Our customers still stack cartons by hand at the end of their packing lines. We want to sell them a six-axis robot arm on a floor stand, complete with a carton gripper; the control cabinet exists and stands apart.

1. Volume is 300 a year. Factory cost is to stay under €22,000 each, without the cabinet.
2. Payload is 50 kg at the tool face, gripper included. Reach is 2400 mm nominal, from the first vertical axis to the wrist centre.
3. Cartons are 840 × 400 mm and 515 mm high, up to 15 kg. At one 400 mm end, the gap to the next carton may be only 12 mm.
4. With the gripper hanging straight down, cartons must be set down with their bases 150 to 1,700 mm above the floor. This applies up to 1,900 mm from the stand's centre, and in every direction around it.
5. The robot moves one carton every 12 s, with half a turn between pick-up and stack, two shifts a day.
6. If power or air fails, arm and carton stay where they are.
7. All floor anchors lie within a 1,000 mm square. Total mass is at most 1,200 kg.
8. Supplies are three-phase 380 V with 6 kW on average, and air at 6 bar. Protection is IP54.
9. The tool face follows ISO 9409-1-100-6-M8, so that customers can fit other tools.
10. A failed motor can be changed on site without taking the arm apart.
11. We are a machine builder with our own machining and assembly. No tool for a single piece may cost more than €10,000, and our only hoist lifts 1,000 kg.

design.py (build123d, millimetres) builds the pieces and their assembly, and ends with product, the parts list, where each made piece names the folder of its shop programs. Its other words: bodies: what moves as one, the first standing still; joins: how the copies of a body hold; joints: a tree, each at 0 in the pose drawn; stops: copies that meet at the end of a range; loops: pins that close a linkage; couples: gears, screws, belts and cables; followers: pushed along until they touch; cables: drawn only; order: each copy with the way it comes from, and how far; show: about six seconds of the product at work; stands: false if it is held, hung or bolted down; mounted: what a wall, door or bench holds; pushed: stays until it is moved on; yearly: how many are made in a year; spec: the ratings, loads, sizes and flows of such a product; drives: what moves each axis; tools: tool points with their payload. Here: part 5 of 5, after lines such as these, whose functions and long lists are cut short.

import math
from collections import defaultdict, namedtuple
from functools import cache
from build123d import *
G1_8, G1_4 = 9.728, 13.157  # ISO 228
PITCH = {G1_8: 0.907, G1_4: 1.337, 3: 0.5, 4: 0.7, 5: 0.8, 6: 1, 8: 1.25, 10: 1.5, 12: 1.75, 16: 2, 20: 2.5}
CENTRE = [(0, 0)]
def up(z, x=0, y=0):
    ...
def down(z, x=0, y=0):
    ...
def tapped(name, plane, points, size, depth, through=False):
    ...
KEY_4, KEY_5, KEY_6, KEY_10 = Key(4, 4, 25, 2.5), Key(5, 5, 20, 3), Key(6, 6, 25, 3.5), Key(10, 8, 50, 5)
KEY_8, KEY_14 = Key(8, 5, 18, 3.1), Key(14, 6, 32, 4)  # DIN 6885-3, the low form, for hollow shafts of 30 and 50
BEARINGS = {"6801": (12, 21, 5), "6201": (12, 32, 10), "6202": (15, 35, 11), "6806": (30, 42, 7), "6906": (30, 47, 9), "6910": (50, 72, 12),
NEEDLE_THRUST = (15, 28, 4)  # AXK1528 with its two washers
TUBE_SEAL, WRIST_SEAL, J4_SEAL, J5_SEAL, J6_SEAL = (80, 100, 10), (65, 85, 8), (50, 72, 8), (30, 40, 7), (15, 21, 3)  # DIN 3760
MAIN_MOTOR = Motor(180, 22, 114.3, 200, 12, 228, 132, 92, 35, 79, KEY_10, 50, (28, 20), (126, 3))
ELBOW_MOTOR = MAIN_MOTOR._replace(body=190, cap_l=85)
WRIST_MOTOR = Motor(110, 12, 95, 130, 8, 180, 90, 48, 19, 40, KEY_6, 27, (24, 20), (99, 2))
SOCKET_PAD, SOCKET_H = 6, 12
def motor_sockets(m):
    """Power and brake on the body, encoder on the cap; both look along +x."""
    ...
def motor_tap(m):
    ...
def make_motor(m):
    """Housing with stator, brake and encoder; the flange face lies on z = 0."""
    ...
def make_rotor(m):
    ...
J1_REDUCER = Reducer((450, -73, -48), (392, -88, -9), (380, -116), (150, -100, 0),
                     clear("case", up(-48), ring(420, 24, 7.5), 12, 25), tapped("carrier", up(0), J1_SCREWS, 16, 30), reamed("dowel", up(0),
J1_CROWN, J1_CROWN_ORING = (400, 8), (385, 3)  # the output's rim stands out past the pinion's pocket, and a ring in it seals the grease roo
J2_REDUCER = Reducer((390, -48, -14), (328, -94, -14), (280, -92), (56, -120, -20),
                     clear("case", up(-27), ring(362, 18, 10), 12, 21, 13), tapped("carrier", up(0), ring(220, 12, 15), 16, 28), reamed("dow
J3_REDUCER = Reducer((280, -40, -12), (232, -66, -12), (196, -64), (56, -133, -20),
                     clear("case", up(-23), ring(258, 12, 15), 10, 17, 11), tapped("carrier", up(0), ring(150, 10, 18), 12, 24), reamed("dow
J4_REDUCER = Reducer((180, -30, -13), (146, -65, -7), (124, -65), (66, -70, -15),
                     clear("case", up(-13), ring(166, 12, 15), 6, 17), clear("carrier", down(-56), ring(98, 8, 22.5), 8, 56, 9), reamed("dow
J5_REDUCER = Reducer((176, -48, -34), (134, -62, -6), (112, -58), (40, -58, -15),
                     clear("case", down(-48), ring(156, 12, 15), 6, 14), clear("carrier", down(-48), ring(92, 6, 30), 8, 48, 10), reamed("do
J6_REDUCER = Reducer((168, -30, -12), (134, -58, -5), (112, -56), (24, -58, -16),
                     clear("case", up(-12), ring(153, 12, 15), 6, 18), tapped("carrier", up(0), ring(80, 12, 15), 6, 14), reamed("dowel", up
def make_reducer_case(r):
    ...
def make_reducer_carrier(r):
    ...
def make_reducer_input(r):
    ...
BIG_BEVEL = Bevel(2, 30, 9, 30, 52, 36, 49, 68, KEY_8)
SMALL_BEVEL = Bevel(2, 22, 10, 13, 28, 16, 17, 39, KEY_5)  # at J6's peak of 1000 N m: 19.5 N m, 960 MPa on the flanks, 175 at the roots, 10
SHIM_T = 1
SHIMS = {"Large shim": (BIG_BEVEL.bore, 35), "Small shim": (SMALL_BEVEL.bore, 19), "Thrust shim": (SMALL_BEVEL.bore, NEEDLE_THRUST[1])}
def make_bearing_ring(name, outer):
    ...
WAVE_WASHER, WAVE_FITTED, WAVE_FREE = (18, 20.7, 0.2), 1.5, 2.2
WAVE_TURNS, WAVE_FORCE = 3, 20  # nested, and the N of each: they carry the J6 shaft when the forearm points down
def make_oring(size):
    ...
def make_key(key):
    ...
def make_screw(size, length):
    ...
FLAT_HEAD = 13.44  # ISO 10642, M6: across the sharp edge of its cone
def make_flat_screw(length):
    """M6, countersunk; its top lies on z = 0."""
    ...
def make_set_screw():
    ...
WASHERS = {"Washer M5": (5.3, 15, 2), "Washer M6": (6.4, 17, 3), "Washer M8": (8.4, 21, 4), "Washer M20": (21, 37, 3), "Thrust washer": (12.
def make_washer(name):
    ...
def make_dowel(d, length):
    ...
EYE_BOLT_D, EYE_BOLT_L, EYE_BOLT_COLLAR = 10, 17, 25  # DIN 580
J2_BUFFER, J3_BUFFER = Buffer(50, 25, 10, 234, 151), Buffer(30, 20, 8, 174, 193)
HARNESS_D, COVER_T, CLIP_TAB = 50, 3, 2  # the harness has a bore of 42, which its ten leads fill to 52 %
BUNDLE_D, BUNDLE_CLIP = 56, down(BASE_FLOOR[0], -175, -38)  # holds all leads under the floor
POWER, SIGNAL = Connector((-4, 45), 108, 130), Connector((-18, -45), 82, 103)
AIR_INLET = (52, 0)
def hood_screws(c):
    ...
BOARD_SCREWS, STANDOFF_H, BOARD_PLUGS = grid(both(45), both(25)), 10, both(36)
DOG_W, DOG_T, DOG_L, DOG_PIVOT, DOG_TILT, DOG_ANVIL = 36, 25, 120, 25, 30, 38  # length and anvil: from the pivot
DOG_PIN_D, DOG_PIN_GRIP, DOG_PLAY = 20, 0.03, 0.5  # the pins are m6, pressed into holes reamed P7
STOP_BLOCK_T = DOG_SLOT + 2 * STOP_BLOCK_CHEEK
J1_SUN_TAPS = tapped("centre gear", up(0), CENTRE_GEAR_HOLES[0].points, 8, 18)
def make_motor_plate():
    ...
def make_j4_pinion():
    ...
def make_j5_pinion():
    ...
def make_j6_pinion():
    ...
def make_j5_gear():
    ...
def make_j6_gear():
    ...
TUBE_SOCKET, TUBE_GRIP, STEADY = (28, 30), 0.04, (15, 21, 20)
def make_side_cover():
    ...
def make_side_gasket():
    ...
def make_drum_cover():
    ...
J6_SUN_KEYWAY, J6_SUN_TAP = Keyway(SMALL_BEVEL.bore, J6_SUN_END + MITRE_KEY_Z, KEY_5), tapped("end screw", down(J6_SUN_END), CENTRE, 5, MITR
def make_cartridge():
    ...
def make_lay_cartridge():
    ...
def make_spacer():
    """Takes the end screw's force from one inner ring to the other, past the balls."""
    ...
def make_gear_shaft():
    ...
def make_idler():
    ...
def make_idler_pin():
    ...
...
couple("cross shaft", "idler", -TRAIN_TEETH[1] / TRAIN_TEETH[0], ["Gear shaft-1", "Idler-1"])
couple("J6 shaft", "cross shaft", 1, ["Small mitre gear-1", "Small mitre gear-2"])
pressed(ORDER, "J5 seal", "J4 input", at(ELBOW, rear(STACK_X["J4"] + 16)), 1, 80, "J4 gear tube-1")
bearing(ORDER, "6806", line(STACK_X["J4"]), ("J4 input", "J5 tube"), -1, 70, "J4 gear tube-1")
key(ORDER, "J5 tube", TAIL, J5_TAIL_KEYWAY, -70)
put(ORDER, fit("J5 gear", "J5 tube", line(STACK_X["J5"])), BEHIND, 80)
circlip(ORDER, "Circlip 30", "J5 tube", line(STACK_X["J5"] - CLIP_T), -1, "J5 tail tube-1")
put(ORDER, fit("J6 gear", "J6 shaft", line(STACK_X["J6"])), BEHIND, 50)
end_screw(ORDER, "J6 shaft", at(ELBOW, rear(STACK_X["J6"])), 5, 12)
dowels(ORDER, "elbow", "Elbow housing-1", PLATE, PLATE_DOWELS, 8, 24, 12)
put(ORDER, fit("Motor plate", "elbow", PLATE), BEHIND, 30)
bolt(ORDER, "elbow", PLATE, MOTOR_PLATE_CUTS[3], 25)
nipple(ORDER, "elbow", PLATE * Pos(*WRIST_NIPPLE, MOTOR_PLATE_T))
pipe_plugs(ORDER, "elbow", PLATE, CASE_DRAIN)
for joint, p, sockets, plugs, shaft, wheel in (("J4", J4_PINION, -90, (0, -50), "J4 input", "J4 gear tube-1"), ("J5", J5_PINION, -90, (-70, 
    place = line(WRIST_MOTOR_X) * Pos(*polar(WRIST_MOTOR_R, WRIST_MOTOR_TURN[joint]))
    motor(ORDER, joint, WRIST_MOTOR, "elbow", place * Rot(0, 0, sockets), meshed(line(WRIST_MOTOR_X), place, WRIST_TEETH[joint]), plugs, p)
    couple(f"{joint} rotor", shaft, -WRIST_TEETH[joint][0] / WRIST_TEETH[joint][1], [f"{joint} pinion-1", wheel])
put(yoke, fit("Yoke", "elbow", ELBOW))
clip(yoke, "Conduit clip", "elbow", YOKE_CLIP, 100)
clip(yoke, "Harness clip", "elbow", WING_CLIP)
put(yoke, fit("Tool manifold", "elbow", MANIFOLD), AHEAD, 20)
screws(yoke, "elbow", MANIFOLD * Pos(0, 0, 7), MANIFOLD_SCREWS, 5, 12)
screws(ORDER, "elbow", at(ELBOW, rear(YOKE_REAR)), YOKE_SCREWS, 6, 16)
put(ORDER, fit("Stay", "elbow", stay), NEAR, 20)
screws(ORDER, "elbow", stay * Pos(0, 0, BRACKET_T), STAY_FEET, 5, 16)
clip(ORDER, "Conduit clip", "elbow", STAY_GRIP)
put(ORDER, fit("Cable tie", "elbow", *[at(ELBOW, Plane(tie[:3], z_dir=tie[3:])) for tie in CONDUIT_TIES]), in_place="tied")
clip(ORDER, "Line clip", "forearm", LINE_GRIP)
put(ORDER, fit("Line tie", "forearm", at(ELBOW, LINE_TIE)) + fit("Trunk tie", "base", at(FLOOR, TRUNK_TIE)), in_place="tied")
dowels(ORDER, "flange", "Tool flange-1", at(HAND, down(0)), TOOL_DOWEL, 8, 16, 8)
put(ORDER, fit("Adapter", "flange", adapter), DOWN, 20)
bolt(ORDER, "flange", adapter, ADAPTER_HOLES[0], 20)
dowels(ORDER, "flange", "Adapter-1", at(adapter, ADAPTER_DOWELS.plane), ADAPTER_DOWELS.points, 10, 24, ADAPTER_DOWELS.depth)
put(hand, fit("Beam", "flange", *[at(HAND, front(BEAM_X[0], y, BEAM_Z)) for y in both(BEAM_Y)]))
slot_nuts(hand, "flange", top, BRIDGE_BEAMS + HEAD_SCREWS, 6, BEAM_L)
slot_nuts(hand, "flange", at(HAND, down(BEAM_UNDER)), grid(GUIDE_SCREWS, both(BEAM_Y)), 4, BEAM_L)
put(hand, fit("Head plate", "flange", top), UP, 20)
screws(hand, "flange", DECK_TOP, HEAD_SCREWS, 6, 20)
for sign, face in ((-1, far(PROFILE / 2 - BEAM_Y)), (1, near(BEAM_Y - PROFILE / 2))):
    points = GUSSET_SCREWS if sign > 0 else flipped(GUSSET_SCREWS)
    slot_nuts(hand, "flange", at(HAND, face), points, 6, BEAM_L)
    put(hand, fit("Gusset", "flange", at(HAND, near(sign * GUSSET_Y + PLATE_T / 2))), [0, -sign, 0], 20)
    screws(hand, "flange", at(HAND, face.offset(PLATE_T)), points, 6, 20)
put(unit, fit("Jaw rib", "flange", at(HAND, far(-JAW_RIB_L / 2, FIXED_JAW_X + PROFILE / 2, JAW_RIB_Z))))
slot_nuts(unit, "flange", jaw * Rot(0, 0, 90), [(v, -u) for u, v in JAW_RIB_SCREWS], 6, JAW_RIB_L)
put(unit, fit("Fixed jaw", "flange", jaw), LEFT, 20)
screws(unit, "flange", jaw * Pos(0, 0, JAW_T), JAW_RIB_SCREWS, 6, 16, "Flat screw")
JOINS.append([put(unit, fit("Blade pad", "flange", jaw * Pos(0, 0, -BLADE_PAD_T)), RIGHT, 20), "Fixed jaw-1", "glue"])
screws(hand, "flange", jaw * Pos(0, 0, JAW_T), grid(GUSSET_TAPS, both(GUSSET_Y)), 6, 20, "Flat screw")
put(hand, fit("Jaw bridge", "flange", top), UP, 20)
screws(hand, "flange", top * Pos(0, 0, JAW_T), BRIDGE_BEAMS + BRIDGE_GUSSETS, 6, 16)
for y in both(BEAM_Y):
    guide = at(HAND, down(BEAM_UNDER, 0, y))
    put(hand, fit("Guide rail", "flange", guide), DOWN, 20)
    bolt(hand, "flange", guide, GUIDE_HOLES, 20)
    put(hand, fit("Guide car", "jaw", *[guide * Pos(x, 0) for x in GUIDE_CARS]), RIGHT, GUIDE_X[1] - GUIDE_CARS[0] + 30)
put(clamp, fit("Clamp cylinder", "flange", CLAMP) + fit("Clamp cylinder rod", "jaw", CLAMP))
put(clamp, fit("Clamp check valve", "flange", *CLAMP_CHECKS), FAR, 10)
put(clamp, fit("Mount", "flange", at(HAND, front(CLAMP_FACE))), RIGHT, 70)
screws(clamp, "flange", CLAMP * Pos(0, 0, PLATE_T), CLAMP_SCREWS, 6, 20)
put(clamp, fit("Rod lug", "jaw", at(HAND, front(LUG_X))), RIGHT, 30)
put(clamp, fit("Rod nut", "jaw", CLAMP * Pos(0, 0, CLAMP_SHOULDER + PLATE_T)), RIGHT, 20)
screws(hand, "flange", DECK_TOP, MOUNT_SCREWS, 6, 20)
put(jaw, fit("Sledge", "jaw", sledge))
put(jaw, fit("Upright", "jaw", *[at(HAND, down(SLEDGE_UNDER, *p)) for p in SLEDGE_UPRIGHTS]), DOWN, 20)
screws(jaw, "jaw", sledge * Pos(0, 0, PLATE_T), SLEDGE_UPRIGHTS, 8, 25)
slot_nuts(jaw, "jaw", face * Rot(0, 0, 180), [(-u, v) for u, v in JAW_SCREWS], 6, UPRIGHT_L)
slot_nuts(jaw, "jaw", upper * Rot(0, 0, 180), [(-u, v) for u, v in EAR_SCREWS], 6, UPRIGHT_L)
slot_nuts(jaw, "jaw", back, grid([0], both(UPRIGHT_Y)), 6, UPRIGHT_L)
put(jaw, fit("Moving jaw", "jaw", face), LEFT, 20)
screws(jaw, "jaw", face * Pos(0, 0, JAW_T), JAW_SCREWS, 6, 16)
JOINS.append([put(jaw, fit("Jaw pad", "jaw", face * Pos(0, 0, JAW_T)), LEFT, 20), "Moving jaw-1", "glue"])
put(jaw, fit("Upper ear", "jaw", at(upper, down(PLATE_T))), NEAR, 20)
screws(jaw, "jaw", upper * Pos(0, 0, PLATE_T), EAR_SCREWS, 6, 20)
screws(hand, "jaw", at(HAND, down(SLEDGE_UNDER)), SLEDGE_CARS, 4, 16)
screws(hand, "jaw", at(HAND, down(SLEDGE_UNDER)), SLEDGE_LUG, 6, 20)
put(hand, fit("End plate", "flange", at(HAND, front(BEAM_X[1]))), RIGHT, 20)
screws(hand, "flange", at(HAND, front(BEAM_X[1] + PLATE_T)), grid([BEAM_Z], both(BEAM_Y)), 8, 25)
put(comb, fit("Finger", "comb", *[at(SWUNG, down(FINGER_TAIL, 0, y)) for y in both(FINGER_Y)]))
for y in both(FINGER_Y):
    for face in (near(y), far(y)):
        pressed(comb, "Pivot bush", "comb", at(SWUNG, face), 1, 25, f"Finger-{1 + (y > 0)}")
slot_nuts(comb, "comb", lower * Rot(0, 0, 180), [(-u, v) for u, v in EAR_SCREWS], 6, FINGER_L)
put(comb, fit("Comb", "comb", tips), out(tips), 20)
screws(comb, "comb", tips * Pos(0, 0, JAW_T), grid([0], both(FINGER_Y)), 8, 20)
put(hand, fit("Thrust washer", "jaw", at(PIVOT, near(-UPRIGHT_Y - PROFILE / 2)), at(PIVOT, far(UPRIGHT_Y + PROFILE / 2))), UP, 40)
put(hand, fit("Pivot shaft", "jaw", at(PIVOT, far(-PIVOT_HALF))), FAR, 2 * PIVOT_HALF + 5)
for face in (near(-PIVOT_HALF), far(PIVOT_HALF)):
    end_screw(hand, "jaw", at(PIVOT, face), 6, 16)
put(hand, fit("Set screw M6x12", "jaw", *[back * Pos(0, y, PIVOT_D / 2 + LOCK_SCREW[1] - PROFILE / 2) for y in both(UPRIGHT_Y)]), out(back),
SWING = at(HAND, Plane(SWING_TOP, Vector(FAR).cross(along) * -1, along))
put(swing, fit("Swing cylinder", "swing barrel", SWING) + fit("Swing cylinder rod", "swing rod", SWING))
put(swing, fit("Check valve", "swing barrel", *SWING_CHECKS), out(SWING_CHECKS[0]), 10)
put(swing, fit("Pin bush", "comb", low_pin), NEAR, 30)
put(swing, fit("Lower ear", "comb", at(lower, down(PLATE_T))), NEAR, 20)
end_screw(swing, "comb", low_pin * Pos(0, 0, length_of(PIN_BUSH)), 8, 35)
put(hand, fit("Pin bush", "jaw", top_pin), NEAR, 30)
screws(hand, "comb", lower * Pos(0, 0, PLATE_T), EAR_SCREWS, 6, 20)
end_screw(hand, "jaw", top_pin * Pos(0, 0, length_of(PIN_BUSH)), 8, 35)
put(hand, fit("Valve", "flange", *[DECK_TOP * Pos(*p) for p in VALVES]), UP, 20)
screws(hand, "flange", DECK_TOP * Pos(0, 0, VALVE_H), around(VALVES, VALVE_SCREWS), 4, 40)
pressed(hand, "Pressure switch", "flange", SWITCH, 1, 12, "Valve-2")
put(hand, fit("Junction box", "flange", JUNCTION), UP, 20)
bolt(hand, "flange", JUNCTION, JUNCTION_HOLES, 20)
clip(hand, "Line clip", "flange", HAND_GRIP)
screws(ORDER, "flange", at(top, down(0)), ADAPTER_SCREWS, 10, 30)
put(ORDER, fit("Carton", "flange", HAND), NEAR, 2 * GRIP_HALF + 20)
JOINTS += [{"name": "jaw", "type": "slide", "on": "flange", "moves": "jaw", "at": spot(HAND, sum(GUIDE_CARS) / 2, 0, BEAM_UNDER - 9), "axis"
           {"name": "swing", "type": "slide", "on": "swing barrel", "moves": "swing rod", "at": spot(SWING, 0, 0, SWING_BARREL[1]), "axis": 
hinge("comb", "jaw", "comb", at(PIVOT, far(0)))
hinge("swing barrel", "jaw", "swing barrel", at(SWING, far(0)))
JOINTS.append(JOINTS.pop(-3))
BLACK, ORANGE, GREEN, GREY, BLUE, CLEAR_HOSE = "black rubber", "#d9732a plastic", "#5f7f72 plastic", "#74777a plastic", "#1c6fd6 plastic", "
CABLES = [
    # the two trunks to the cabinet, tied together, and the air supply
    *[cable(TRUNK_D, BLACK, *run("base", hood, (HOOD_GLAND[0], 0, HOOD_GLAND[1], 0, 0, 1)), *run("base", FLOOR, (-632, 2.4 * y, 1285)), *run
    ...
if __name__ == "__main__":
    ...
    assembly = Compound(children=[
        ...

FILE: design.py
        PLACES["Bearing 6813 inner ring"][0] * make_bearing_ring("6813", False),  # Bearing 6813 inner ring-1
        PLACES["Cartridge"][0] * make_cartridge(),  # Cartridge-1
        PLACES["Lay cartridge"][0] * make_lay_cartridge(),  # Lay cartridge-1
        *[place * make_gear_shaft() for place in PLACES["Gear shaft"]],  # Gear shaft
        *[place * make_bearing_ring("6202", True) for place in PLACES["Bearing 6202 outer ring"]],  # Bearing 6202 outer ring
        *[place * make_bearing_ring("6202", False) for place in PLACES["Bearing 6202 inner ring"]],  # Bearing 6202 inner ring
        PLACES["Bearing 6201 outer ring"][0] * make_bearing_ring("6201", True),  # Bearing 6201 outer ring-1
        PLACES["Bearing 6201 inner ring"][0] * make_bearing_ring("6201", False),  # Bearing 6201 inner ring-1
        *[place * make_spacer() for place in PLACES["Spacer"]],  # Spacer
        PLACES["Idler pin"][0] * make_idler_pin(),  # Idler pin-1
        PLACES["Idler"][0] * make_idler(),  # Idler-1
        PLACES["Side gasket"][0] * make_side_gasket(),  # Side gasket-1
        PLACES["Side cover"][0] * make_side_cover(),  # Side cover-1
        PLACES["J5 reducer case"][0] * make_reducer_case(J5_REDUCER),  # J5 reducer case-1
        PLACES["J5 reducer carrier"][0] * make_reducer_carrier(J5_REDUCER),  # J5 reducer carrier-1
        PLACES["J5 reducer input"][0] * make_reducer_input(J5_REDUCER),  # J5 reducer input-1
        PLACES["Drum cover"][0] * make_drum_cover(),  # Drum cover-1
        PLACES["J6 reducer case"][0] * make_reducer_case(J6_REDUCER),  # J6 reducer case-1
        PLACES["J6 reducer carrier"][0] * make_reducer_carrier(J6_REDUCER),  # J6 reducer carrier-1
        PLACES["J6 reducer input"][0] * make_reducer_input(J6_REDUCER),  # J6 reducer input-1
        PLACES["Tool flange"][0] * make_tool_flange(),  # Tool flange-1
        PLACES["J5 gear"][0] * make_j5_gear(),  # J5 gear-1
        PLACES["J6 gear"][0] * make_j6_gear(),  # J6 gear-1
        PLACES["Motor plate"][0] * make_motor_plate(),  # Motor plate-1
        *[place * make_motor(WRIST_MOTOR) for place in PLACES["Wrist motor"]],  # Wrist motor
        *[place * make_rotor(WRIST_MOTOR) for place in PLACES["Wrist motor rotor"]],  # Wrist motor rotor
        PLACES["J4 pinion"][0] * make_j4_pinion(),  # J4 pinion-1
        PLACES["J5 pinion"][0] * make_j5_pinion(),  # J5 pinion-1
        PLACES["J6 pinion"][0] * make_j6_pinion(),  # J6 pinion-1
        PLACES["Yoke"][0] * make_yoke(),  # Yoke-1
        *[place * make_p_clip(CONDUIT_D, 24) for place in PLACES["Conduit clip"]],  # Conduit clip
        PLACES["Tool manifold"][0] * make_manifold(),  # Tool manifold-1
        PLACES["Stay"][0] * make_stay(),  # Stay-1
        *[place * make_cable_tie() for place in PLACES["Cable tie"]],  # Cable tie
        PLACES["Line tie"][0] * make_pair_tie(TOOL_LINE_D),  # Line tie-1
        PLACES["Trunk tie"][0] * make_pair_tie(TRUNK_D),  # Trunk tie-1
        *[place * make_p_clip(2 * TOOL_LINE_D + 2, 12) for place in PLACES["Line clip"]],  # Line clip
        PLACES["Adapter"][0] * make_adapter(),  # Adapter-1
        *[place * make_beam() for place in PLACES["Beam"]],  # Beam
        PLACES["Head plate"][0] * make_head_plate(),  # Head plate-1
        *[place * make_gusset() for place in PLACES["Gusset"]],  # Gusset
        PLACES["Fixed jaw"][0] * make_fixed_jaw(),  # Fixed jaw-1
        PLACES["Jaw rib"][0] * make_jaw_rib(),  # Jaw rib-1
        PLACES["Jaw bridge"][0] * make_jaw_bridge(),  # Jaw bridge-1
        PLACES["Blade pad"][0] * make_blade_pad(),  # Blade pad-1
        PLACES["Jaw pad"][0] * make_jaw_pad(),  # Jaw pad-1
        *[place * make_guide_rail() for place in PLACES["Guide rail"]],  # Guide rail
        *[place * make_guide_car() for place in PLACES["Guide car"]],  # Guide car
        PLACES["Clamp cylinder"][0] * make_clamp_barrel(),  # Clamp cylinder-1
        PLACES["Clamp cylinder rod"][0] * make_clamp_rod(),  # Clamp cylinder rod-1
        PLACES["Mount"][0] * make_mount(),  # Mount-1
        PLACES["Rod lug"][0] * make_rod_lug(),  # Rod lug-1
        PLACES["Rod nut"][0] * make_rod_nut(),  # Rod nut-1
        PLACES["Sledge"][0] * make_sledge(),  # Sledge-1
        *[place * make_upright() for place in PLACES["Upright"]],  # Upright
        PLACES["Moving jaw"][0] * make_moving_jaw(),  # Moving jaw-1
        PLACES["Upper ear"][0] * make_upper_ear(),  # Upper ear-1
        PLACES["End plate"][0] * make_end_plate(),  # End plate-1
        *[place * make_finger() for place in PLACES["Finger"]],  # Finger
        *[place * make_pivot_bush() for place in PLACES["Pivot bush"]],  # Pivot bush
        PLACES["Comb"][0] * make_comb(),  # Comb-1
        *[place * make_washer("Thrust washer") for place in PLACES["Thrust washer"]],  # Thrust washer
        PLACES["Pivot shaft"][0] * make_pivot_shaft(),  # Pivot shaft-1
        PLACES["Swing cylinder"][0] * make_swing_barrel(),  # Swing cylinder-1
        PLACES["Swing cylinder rod"][0] * make_swing_rod(),  # Swing cylinder rod-1
        *[place * make_pin_bush() for place in PLACES["Pin bush"]],  # Pin bush
        PLACES["Lower ear"][0] * make_lower_ear(),  # Lower ear-1
        *[place * make_valve() for place in PLACES["Valve"]],  # Valve
        *[place * make_check_valve(G1_4) for place in PLACES["Clamp check valve"]],  # Clamp check valve
        *[place * make_check_valve(G1_8) for place in PLACES["Check valve"]],  # Check valve
        PLACES["Pressure switch"][0] * make_pressure_switch(),  # Pressure switch-1
        PLACES["Junction box"][0] * make_junction_box(),  # Junction box-1
        PLACES["Carton"][0] * make_carton(),  # Carton-1
        PLACES["Dowel 6x16"][0] * make_dowel(6, 16),  # Dowel 6x16-1
        *[place * make_dowel(8, 16) for place in PLACES["Dowel 8x16"]],  # Dowel 8x16
        *[place * make_dowel(8, 24) for place in PLACES["Dowel 8x24"]],  # Dowel 8x24
        *[place * make_dowel(10, 24) for place in PLACES["Dowel 10x24"]],  # Dowel 10x24
        *[place * make_dowel(12, 28) for place in PLACES["Dowel 12x28"]],  # Dowel 12x28
        PLACES["Key 4x4x25"][0] * make_key(KEY_4),  # Key 4x4x25-1
        *[place * make_key(KEY_5) for place in PLACES["Key 5x5x20"]],  # Key 5x5x20
        *[place * make_key(KEY_6) for place in PLACES["Key 6x6x25"]],  # Key 6x6x25
        *[place * make_key(KEY_8) for place in PLACES["Key 8x5x18"]],  # Key 8x5x18
        PLACES["Key 14x6x32"][0] * make_key(KEY_14),  # Key 14x6x32-1
        *[place * make_key(KEY_10) for place in PLACES["Key 10x8x50"]],  # Key 10x8x50
        *[place * make_oring((99, 2)) for place in PLACES["O-ring 99x2"]],  # O-ring 99x2
        *[place * make_oring((126, 3)) for place in PLACES["O-ring 126x3"]],  # O-ring 126x3
        PLACES["O-ring 137x2"][0] * make_oring((137, 2)),  # O-ring 137x2-1
        *[place * make_oring((138, 2)) for place in PLACES["O-ring 138x2"]],  # O-ring 138x2
        PLACES["O-ring 149x2"][0] * make_oring((149, 2)),  # O-ring 149x2-1

        PLACES["O-ring 236x2"][0] * make_oring((236, 2)),  # O-ring 236x2-1
        PLACES["O-ring 334x3"][0] * make_oring((334, 3)),  # O-ring 334x3-1
        PLACES["O-ring 385x3"][0] * make_oring(J1_CROWN_ORING),  # O-ring 385x3-1
        PLACES["O-ring 396x3"][0] * make_oring((396, 3)),  # O-ring 396x3-1
        *[place * make_screw(3, 6) for place in PLACES["Screw M3x6"]],  # Screw M3x6
        *[place * make_screw(4, 8) for place in PLACES["Screw M4x8"]],  # Screw M4x8
        *[place * make_screw(4, 16) for place in PLACES["Screw M4x16"]],  # Screw M4x16
        *[place * make_screw(4, 20) for place in PLACES["Screw M4x20"]],  # Screw M4x20
        *[place * make_screw(4, 40) for place in PLACES["Screw M4x40"]],  # Screw M4x40
        *[place * make_screw(5, 8) for place in PLACES["Screw M5x8"]],  # Screw M5x8
        *[place * make_screw(5, 12) for place in PLACES["Screw M5x12"]],  # Screw M5x12
        *[place * make_screw(5, 16) for place in PLACES["Screw M5x16"]],  # Screw M5x16
        *[place * make_screw(5, 20) for place in PLACES["Screw M5x20"]],  # Screw M5x20
        *[place * make_screw(5, 35) for place in PLACES["Screw M5x35"]],  # Screw M5x35
        *[place * make_screw(5, 50) for place in PLACES["Screw M5x50"]],  # Screw M5x50
        *[place * make_screw(6, 12) for place in PLACES["Screw M6x12"]],  # Screw M6x12
        *[place * make_screw(6, 16) for place in PLACES["Screw M6x16"]],  # Screw M6x16
        *[place * make_screw(6, 20) for place in PLACES["Screw M6x20"]],  # Screw M6x20
        *[place * make_screw(6, 30) for place in PLACES["Screw M6x30"]],  # Screw M6x30
        *[place * make_screw(6, 35) for place in PLACES["Screw M6x35"]],  # Screw M6x35
        PLACES["Screw M6x40"][0] * make_screw(6, 40),  # Screw M6x40-1
        PLACES["Screw M6x55"][0] * make_screw(6, 55),  # Screw M6x55-1
        *[place * make_screw(8, 20) for place in PLACES["Screw M8x20"]],  # Screw M8x20
        *[place * make_screw(8, 25) for place in PLACES["Screw M8x25"]],  # Screw M8x25
        *[place * make_screw(8, 35) for place in PLACES["Screw M8x35"]],  # Screw M8x35
        *[place * make_screw(8, 45) for place in PLACES["Screw M8x45"]],  # Screw M8x45
        *[place * make_screw(8, 60) for place in PLACES["Screw M8x60"]],  # Screw M8x60
        *[place * make_screw(8, 70) for place in PLACES["Screw M8x70"]],  # Screw M8x70
        *[place * make_screw(8, 140) for place in PLACES["Screw M8x140"]],  # Screw M8x140
        *[place * make_screw(10, 30) for place in PLACES["Screw M10x30"]],  # Screw M10x30
        *[place * make_screw(10, 35) for place in PLACES["Screw M10x35"]],  # Screw M10x35
        *[place * make_screw(12, 40) for place in PLACES["Screw M12x40"]],  # Screw M12x40
        *[place * make_screw(12, 45) for place in PLACES["Screw M12x45"]],  # Screw M12x45
        PLACES["Screw M12x80"][0] * make_screw(12, 80),  # Screw M12x80-1
        *[place * make_screw(16, 50) for place in PLACES["Screw M16x50"]],  # Screw M16x50
        *[place * make_screw(16, 60) for place in PLACES["Screw M16x60"]],  # Screw M16x60
        *[place * make_screw(20, 60) for place in PLACES["Screw M20x60"]],  # Screw M20x60
        *[place * make_flat_screw(16) for place in PLACES["Flat screw M6x16"]],  # Flat screw M6x16
        *[place * make_flat_screw(20) for place in PLACES["Flat screw M6x20"]],  # Flat screw M6x20
        *[place * make_set_screw() for place in PLACES["Set screw M6x12"]],  # Set screw M6x12
        *[place * make_slot_nut(4) for place in PLACES["Slot nut M4"]],  # Slot nut M4
        *[place * make_slot_nut(6) for place in PLACES["Slot nut M6"]],  # Slot nut M6
        *[place * make_washer("Washer M5") for place in PLACES["Washer M5"]],  # Washer M5
        *[place * make_washer("Washer M6") for place in PLACES["Washer M6"]],  # Washer M6
        *[place * make_washer("Washer M8") for place in PLACES["Washer M8"]],  # Washer M8
        *[place * make_washer("Washer M20") for place in PLACES["Washer M20"]],  # Washer M20
    ])


# ---------------------------------------------------------------- the product
def threads(*patterns, male=False, pitch=None):
    return [{"male": male, "d": h.d, "pitch": pitch or PITCH.get(h.d, 1.5), "from": spot(h.plane.location, *p, 0), "to": spot(h.plane.location, *p, -h.depth)} for h in patterns for p in h.points]


def made(name, material, finish):
    return {name: {"folder": name.lower().replace(" ", "_"), "material": material, "finish": finish}}


def bought(name, sold_as, material, finish, grams=None, tapped_holes=(), **more):
    return {name: {"bought": sold_as, "material": material, "finish": finish, **({"grams": grams} if grams else {}), **({"threads": list(tapped_holes)} if tapped_holes else {}), **more}}


def stud(d, z0, z1, plane=Plane.XY, pitch=None):
    return threads(tapped("", plane.offset(z1), CENTRE, d, z1 - z0), male=True, pitch=pitch)


ROBOT_BLUE, WHITE, DARK = "#0a56b8 paint", "#e6e6e4 paint", "#17191b paint"
IRON, CAST_ALU, ALU, EXTRUDED = "ductile iron", "aluminium A356", "aluminium 6061-T6", "aluminium 6063-T6"
GEAR_STEEL, C45, S235, S355, SHAFTING = "case-hardening steel 16MnCr5", "steel C45", "mild steel S235", "structural steel S355", "hardened shaft steel"
PIECES = {}
for material, finish, names in (
        (IRON, ROBOT_BLUE, "Base, Turret, Lower arm, Wrist housing"),
        (CAST_ALU, ROBOT_BLUE, "Connector box, Elbow housing, Forearm, Wrist fork"),  # heat-treated to T6
        (ALU, ROBOT_BLUE, "Motor plate, Side cover, Drum cover"),
        (S235, ROBOT_BLUE, "Connector panel, Shoulder cover, Elbow cover"),
        (S235, DARK, "Hatch cover"),
        (S235, "#77787a paint", "Yoke, Stay"),
        (S235, WHITE, "Post, Rail, Brace, Deck, Sole"),
        (GEAR_STEEL, "ground steel", "Centre gear, J1 pinion, J4 pinion, J5 pinion, J6 pinion, J4 gear tube, J5 gear, J6 gear, Gear shaft, Idler"),
        (C45, "bright steel", "Cable tube, J5 tube, J5 tail tube, Bearing sleeve, Cartridge, Lay cartridge, Spacer, Idler pin"),
        (SHAFTING, "ground steel", "J6 shaft"),
        (C45, ROBOT_BLUE, "Stop block"),
        (S355, "blackened steel", "Stop dog"),
        (S355, "zinc steel", "Fixed jaw"),
        (C45, "zinc steel", "Pin bush"),
        (C45, "chrome", "Pivot shaft"),
        ("alloy steel 42CrMo4", "nickel", "Tool flange"),
        (EXTRUDED, "anodised aluminium", "Beam, Upright, Finger, Jaw rib"),
        (ALU, "anodised aluminium", "Adapter, Head plate, Gusset, Jaw bridge, Moving jaw, End plate, Mount, Rod lug, Sledge, Upper ear, Lower ear, Comb"),
        ("rubber NBR", "#2f5a40 rubber", "Jaw pad, Blade pad"),
        ("rubber NBR", BLACK, "Hatch gasket, Side gasket"),
        ("FR4", "green", "Backup board")):
    for name in names.split(", "):
        PIECES |= made(name, material, finish)

for m, rating, grams in ((MAIN_MOTOR, "180 frame, 400 V, 5.5 kW, 35 N m at 1500 rpm, 87 N m peak, 3000 rpm at most", (23500, 7500)), (ELBOW_MOTOR, "180 frame, 400 V, 3 kW, 14 N m at 2000 rpm, 43 N m peak, 3000 rpm at most", (15000, 5000)),
                         (WRIST_MOTOR, "110 frame, 400 V, 1.5 kW, 5 N m at 3000 rpm, 15 N m peak", (5200, 1600))):
    sold_as = f"AC servo motor {rating}, with 24 V brake and 17-bit absolute encoder"
    PIECES |= bought(f"{MOTOR_NAMES[m]} motor", sold_as, "aluminium", DARK, grams[0], [t for plane, d in zip(motor_sockets(m), m.sockets) for t in stud(d, 0, SOCKET_H, plane)])
    PIECES |= bought(f"{MOTOR_NAMES[m]} motor rotor", sold_as, "steel", "ground steel", grams[1], threads(motor_tap(m)))
for joint, r, kind, grams, sun_taps in (("J1", J1_REDUCER, "size 320 hollow, 3100 N m", (16000, 56000, 6000), [J1_SUN_TAPS]), ("J2", J2_REDUCER, "size 450, 4400 N m", (22000, 37000, 1200), []),
                                        ("J3", J3_REDUCER, "size 200, 2000 N m", (9500, 14500, 1300), []), ("J4", J4_REDUCER, "size 42 hollow, 410 N m", (2800, 4400, 600), []),
                                        ("J5", J5_REDUCER, "size 42, 410 N m", (2600, 3400, 500), []), ("J6", J6_REDUCER, "size 42, 410 N m", (2500, 3600, 200), [J6_SUN_TAP])):
    sold_as = f"cycloidal reducer {kind}, {r.ratio} to 1, with main bearings and output seal"
    PIECES |= bought(f"{joint} reducer case", sold_as, "steel", ROBOT_BLUE, grams[0])
    PIECES |= bought(f"{joint} reducer carrier", sold_as, "steel", "blackened steel", grams[1], threads(r.carrier_holes) if r.carrier_holes.kind == "tap" else ())
    PIECES |= bought(f"{joint} reducer input", sold_as, "steel", "ground steel", grams[2], threads(*sun_taps))
for name, b in (("Large mitre gear", BIG_BEVEL), ("Small mitre gear", SMALL_BEVEL)):
    PIECES |= bought(name, f"mitre gear made to drawing by a gear cutter: module {b.module}, {b.teeth} teeth, face {b.face}, 16MnCr5 case-hardened to 60 HRC, lapped in pairs; ground bore {b.bore} H6 with keyway {b.key.w}, "
                           f"hub {b.hub}, recess {b.recess} to {b.front} from the apex, mounting distance {b.back}, measured and marked", "hardened steel", "ground steel")
for name, size in SHIMS.items():
    PIECES |= bought(name, "ground shim ring {} x {}, ".format(*size) + f"{SHIM_T} thick, picked from 0.7 to 1.3 in steps of 0.05", "hardened steel", "ground steel")
for name in PLACES:
    kind, _, size = name.rpartition(" ")
    if kind == "Screw":
        PIECES[name] = {"bought": f"ISO4762 {size}", "finish": "zinc steel"}
    elif kind == "Set screw":
        PIECES[name] = {"bought": f"ISO4026 {size}"}
    elif kind == "Flat screw":
        PIECES |= bought(name, f"countersunk socket screw ISO 10642 {size.replace('x', ' x ')}", "steel", "zinc steel", None, stud(6, -int(size[3:]), 3 - FLAT_HEAD / 2))
    elif kind == "Dowel":
        PIECES[name] = {"bought": f"ISO2338 {size}"}
    elif kind == "O-ring":
        PIECES[name] = {"bought": f"ORING {size}", "material": "rubber NBR"}
    elif kind == "Key":
        PIECES |= bought(name, f"parallel key DIN6885{'-3' * size.startswith(('8x', '14x'))} A {size.replace('x', ' x ')}, steel C45", C45, "bright steel")
    elif kind == "Slot nut":
        PIECES |= bought(name, f"T-slot nut with spring ball for profile, slot 8, {size}, steel", "mild steel", "zinc steel", 10, threads(tapped("", up(-3.3), CENTRE, int(size[1:]), 7.6)))
    elif kind == "Angle plug":
        PIECES |= bought(name, f"keyed circular angle plug, shell {size}, IP65, " + {"28": "power, 500 V 46 A", "24": "power, 500 V 16 A", "20": "encoder, 50 V 3 A"}[size], "aluminium", "#55595a paint", 5 * int(size), threads(tapped("", down(0), CENTRE, int(size), SOCKET_H + 1)))
    elif size == "ring":
        number = name.split()[1]
        PIECES |= bought(name, f"deep groove ball bearing {number}-2RS C3, {' x '.join(map(str, BEARINGS[number]))}", "bearing steel", "ground steel")
    elif name in WASHERS:
        PIECES |= bought(name, "washer {} x {} x {}".format(*WASHERS[name]), *(("bronze", "bronze") if name == "Thrust washer" else ("steel", "zinc steel")))
CLAMP_AS = "ISO air cylinder 40 x 60, ports G1/4, with adjustable cushioning and two reed switches, 633 N pull at 6 bar"
SWING_AS = "round air cylinder 32 x 90 with eyes, adjustable cushioning for 2.2 J and two reed switches, 483 N at 6 bar"
POWER_INSERT = "a frame of six modules, 9 x 40 A (three modules), 16 x 16 A (two) and 12 x 10 A (one), and an earth contact, 400 V"
GUIDE_AS = "profile rail 15, 240 long, with two carriages"
NEEDLE_AS = "drawn cup needle bearing HK1512, 15 x 21 x 12"
for name, size, grams in (("Tube seal", TUBE_SEAL, 62), ("Wrist seal", WRIST_SEAL, 25), ("J4 seal", J4_SEAL, 35), ("J5 seal", J5_SEAL, 9), ("J6 seal", J6_SEAL, 1)):
    PIECES |= bought(name, "rotary shaft seal {} x {} x {}, type A, nbr".format(*size), "rubber NBR", BLACK, grams)
for name, b, grams in (("Buffer", J2_BUFFER, 110), ("Elbow buffer", J3_BUFFER, 35)):
    PIECES |= bought(name, f"polyurethane buffer {b.d} x {b.h} with M{b.stud} stud", "rubber", "#a8794f rubber", grams, stud(b.stud, -1.5 * b.stud, 0))
for piece in (bought("Needle cup", NEEDLE_AS, "case-hardened sheet steel", "bright steel", 6.05),
              bought("Needle cage", NEEDLE_AS, "bearing steel 100Cr6 needles in a steel cage", "bright steel", 4.95),
              bought("Thrust bearing", "axial needle bearing AXK1528 with two washers AS1528, {} x {} x {}".format(*NEEDLE_THRUST), "bearing steel", "ground steel", 11),
              bought("Wave washer", "wave washer {} x {} x {}, ".format(*WAVE_WASHER) + f"{WAVE_TURNS} nested turns, {WAVE_FREE} free, {WAVE_TURNS * WAVE_FORCE} N at {WAVE_FITTED}", "spring steel", "blackened spring steel", flexible=True),
              bought("Circlip 30", "shaft circlip DIN 471 30 x 1.5", "spring steel", "blackened spring steel", 3, flexible=True),
              bought("Snap ring 30", "flat snap ring for shafts DIN 9925, 30 x 1.5", "spring steel", "blackened spring steel", 2, flexible=True),
              bought("Dog pin", f"hardened dowel pin ISO 8734 {DOG_PIN_D} m6 x {STOP_BLOCK_T:g}", "hardened steel", "ground steel", 148),
              bought("Grease nipple", "grease nipple M6, DIN 71412 A", "steel", "zinc steel", 4, stud(6, -5.5, 0)),
              bought("Pipe plug", "screw plug DIN 906 R1/8", "steel", "zinc steel", 3, stud(G1_8, -8, 0)),
              bought("Steady", "oil-filled sintered bronze bush ISO 2795, {} x {} x {}".format(*STEADY), "bronze", "bronze", 22),
              bought("Harness bush", "split rubber bush for a bore of 84, with fourteen cable holes", "rubber NBR", BLACK, 70),
              bought("Edge bush", "open rubber grommet for a tube of 70, bore 65", "rubber NBR", BLACK, 14),
              bought("Eye bolt", f"eye bolt DIN580 M{EYE_BOLT_D}", "steel", "blackened steel", 110, stud(EYE_BOLT_D, -EYE_BOLT_L, 0)),
              bought("Bundle clip", f"rubber-lined P-clip {BUNDLE_D} x 24", "steel", BLACK, 45),
              bought("Harness clip", f"rubber-lined P-clip {HARNESS_D} x 24", "steel", BLACK, 30),
              bought("Inlet", f"heavy-duty connector 24 B, bulkhead housing with {POWER_INSERT}", "aluminium", "#6d7072 paint", 360, threads(hood_screws(POWER))),
              bought("Hood", f"heavy-duty connector 24 B, hood with M40 gland and {POWER_INSERT}", "aluminium", "#6d7072 paint", 500),
              bought("Signal inlet", "heavy-duty connector 16 B, bulkhead housing with coded insert, 72 x 10 A, 250 V", "aluminium", "#6d7072 paint", 260, threads(hood_screws(SIGNAL))),
              bought("Signal hood", "heavy-duty connector 16 B, hood with M40 gland and coded insert, 72 x 10 A, 250 V", "aluminium", "#6d7072 paint", 380),
              bought("Air inlet", "bulkhead push-in union for 8 mm hose, G1/8", "brass", "nickel", 25, stud(G1_8, -6, 0)),
              bought("Standoff", "hexagon standoff M3 x 10, male and female", "brass", "nickel", 2, stud(3, -COVER_T, 0) + threads(tapped("", up(STANDOFF_H), CENTRE, 3, 7))),
              bought("Battery", "encoder battery pack 3.6 V 5.4 Ah, primary cells, with protection and plug lead", "ABS", "black plastic", 60),
              bought("Conduit clip", f"rubber-lined P-clip {CONDUIT_D} x 24", "steel", "#7a4a36 rubber", 30),
              bought("Line clip", "rubber-lined P-clip 18 x 12", "steel", BLACK, 8),
              *[bought(name, f"nylon cable tie, {TIE_W} wide, for bundles to 75", "PA6", "black plastic", 1) for name in ("Cable tie", "Line tie", "Trunk tie")],
              bought("Tool manifold", "tool outlet box for air and 24 V signals", "PA6", "black plastic", 180),
              bought("Guide rail", GUIDE_AS, "hardened steel", "ground steel", 350),
              bought("Guide car", GUIDE_AS, "hardened steel", "blackened steel", 150, threads(GUIDE_CAR_HOLES)),
              bought("Clamp cylinder", CLAMP_AS, "aluminium", "anodised aluminium", 680, threads(CLAMP_TAPS, *CLAMP_PORTS)),
              bought("Clamp cylinder rod", CLAMP_AS, "steel", "chrome", 300, stud(12, CLAMP_SHOULDER, CLAMP_SHOULDER + 22, pitch=1.25)),
              bought("Rod nut", "thin hexagon nut M12 x 1.25", "steel", "zinc steel", 9, threads(tapped("", up(6), CENTRE, 12, 6), pitch=1.25)),
              bought("Swing cylinder", SWING_AS, "aluminium", "anodised aluminium", 420, threads(*SWING_PORTS)),
              bought("Swing cylinder rod", SWING_AS, "steel", "chrome", 200),
              bought("Valve", "pneumatic solenoid valve 5/3, G1/8, centre exhausted, two coils 24 V DC 1 W, with push-in fittings, supply tee and silencers", "aluminium", "anodised aluminium", 190),
              bought("Check valve", "pilot-operated check valve with exhaust throttle, G1/8, with push-in fittings", "aluminium", "#55595a paint", 35, stud(G1_8, -CHECK_STUD[G1_8], 0)),
              bought("Clamp check valve", "pilot-operated check valve with exhaust throttle, G1/4, with push-in fittings", "aluminium", "#55595a paint", 50, stud(G1_4, -CHECK_STUD[G1_4], 0)),
              bought("Pressure switch", "pressure switch 24 V DC, set to 4.5 bar, with a plug-in stem of 8", "PA6", "black plastic", 15),
              bought("Junction box", "distributor for sensors and valves, 24 V, five M8 sockets, IP67", "PA6", "black plastic", 90),
              bought("Pivot bush", "wrapped plain bush, PTFE-lined, {} x {} x {}".format(*PIVOT_BUSH), "bronze", "bronze", 6),
              bought("Carton", "corrugated carton 840 x 400 x 515", "card", "#a97c4e paint", 1400, prop=True)):  # drawn empty; full, it may weigh what the gripper leaves of the payload, 17 kg
    PIECES |= piece

# Torque at the joint: the motor's, times the ratio, times 0.85 for a reducer alone (J2, J3) or 0.8 with gears before it, and no more than the reducer's rating, or 2.5 times that at peak
DRIVES = [{"joint": joint, "by": MOTORS[joint], "rated": rated, "peak": peak, "speed": speed, "brake": True}
          for joint, rated, peak, speed in (("J1", 3100, 7700, 127.5), ("J2", 4190, 10400, 127.5), ("J3", 2000, 5000, 104), ("J4", 410, 1000, 177), ("J5", 410, 1000, 155), ("J6", 380, 1000, 187))]
DRIVES[4]["with"], DRIVES[5]["with"] = "J4", "J5"  # J6's motor turns with J4 as well
DRIVES += [{"joint": "jaw", "by": ["Clamp cylinder-1", "Clamp cylinder rod-1"], "rated": 630, "peak": 630, "speed": 200, "brake": False},
           {"joint": "swing", "by": ["Swing cylinder-1", "Swing cylinder rod-1"], "rated": 410, "peak": 480, "speed": 250, "brake": False}]
STAND_KG, GRIPPER_KG = 255, 33

# Electrics. The cabinet, which is left out, holds the isolator, the fuses, the six servo drivers, the 24 V supply, the contactors and the stop circuit; a stop cuts the drivers and the brakes close.
#   Motor power: up to 3 x 380 V from each driver through the far hood. J1, J2: 16 A, 40 A peak on 4 x 4 mm2; J3: 20 A peak on 4 x 2.5 mm2; J4 to J6: 11 A peak on 4 x 1.5 mm2. The fourth core earths each frame, a lead of 6 mm2 the base.
#   Brakes: 24 V from the drivers' brake outputs, 1.2 A on J1 to J3 and 0.6 A on J4 to J6, on a pair in each motor's power lead.
#   The power connector: the nine phases of J1 to J3 on its 40 A contacts, the nine of J4 to J6 on its 16 A contacts (seven are spare), the twelve brake cores on its 10 A contacts, the earths on its frame.
#   Encoders and winding thermistors: 5 V 0.1 A each and a serial pair to their drivers, through the near hood and each motor's encoder lead. Neither the hoods nor a motor's two plugs fit each other's sockets.
#   Backup: 3.6 V 0.6 mA from the battery through the board's six diodes to the near inlet, and on in the encoder leads; the board's capacitors bridge 20 minutes.
#   Tool: 24 V 0.2 A from four of the cabinet's outputs to the valves' coils, five inputs from the cylinders' switches and the pressure switch, and air at 6 bar from the panel's union;
#     all go by the arm's harness, the manifold and the tool lines, the signals on through the junction box.
#   Without current both valves centre and vent their lines, and without air the lines are empty too. Either way the four check valves shut: jaw and comb stay where they are, and the jaw keeps its grip.
#   Each lead comes through the J1 tube by itself; those of J3 to J6 then share the arm's harness, which J4 and J5 leave between the yoke's clips, J6 behind two of the grey conduit's ties and J3 at its end.
product = {
    "name": "Six-axis industrial robot, 50 kg, 2400 mm, on a pedestal with a carton gripper",
    "yearly": 300,
    "pieces": PIECES,
    "bodies": dict(BODIES),
    "joins": JOINS,
    "joints": JOINTS,
    "stops": [*[{"joint": "stop dog", "at": end, "between": ["Stop dog-1", anvil]} for end, anvil in ((0, "Dog pin-2"), (2 * DOG_TILT, "Dog pin-3"))],
              {"joint": "jaw", "at": 0, "between": ["Jaw pad-1", "Carton-1"]}, {"joint": "jaw", "at": CLAMP_OPEN, "between": ["Clamp cylinder rod-1", "Clamp cylinder-1"]},
              *[{"joint": "swing", "at": end, "between": ["Swing cylinder rod-1", "Swing cylinder-1"]} for end in (0, round(SWING_STROKE, 2))]],
    "loops": [{"between": ["swing rod", "comb"], "at": spot(SWING, 0, 0, SWING_L), "axis": FAR}],
    "couples": COUPLES,
    "followers": [{"joint": "stop dog", "between": ["Stop dog-1", "Turret-1"], "pushed": True}],
    "drives": DRIVES,
    "tools": [{"on": "Tool flange-1", "at": spot(HAND, 0, 0, 0), "payload_kg": 50}],
    "cables": CABLES,
    "order": ORDER,
    "show": [{"move": {"swing": round(SWING_STROKE, 2)}, "seconds": 0.6},
             {"move": {"J2": -40, "J3": 5, "J5": 35}, "seconds": 1.2},
             {"move": {"J1": -90, "J4": 15, "J6": 90}, "seconds": 1.4},
             {"move": {"J2": 14, "J3": -12, "J4": 0, "J5": -2}, "seconds": 1.2},
             {"move": {"swing": 0}, "seconds": 0.5},
             {"move": {"J1": 0, "J2": 0, "J3": 0, "J5": 0, "J6": 0}, "seconds": 1.5}],
    "stands": False,
    "mounted": soles,
    "spec": {"grams": (747 + STAND_KG + GRIPPER_KG) * 1000, "volts": 380, "watts": 6000, "ip": 54, "mates": [["Tool flange-1", "PCD 100"]],
             "flows": [{"of": "air", "bar": 6, "in": spot(PANEL_FACE, *AIR_INLET, 18), "out": spot(PANEL_FACE, *AIR_INLET, -14), "bore": 4}]},
}
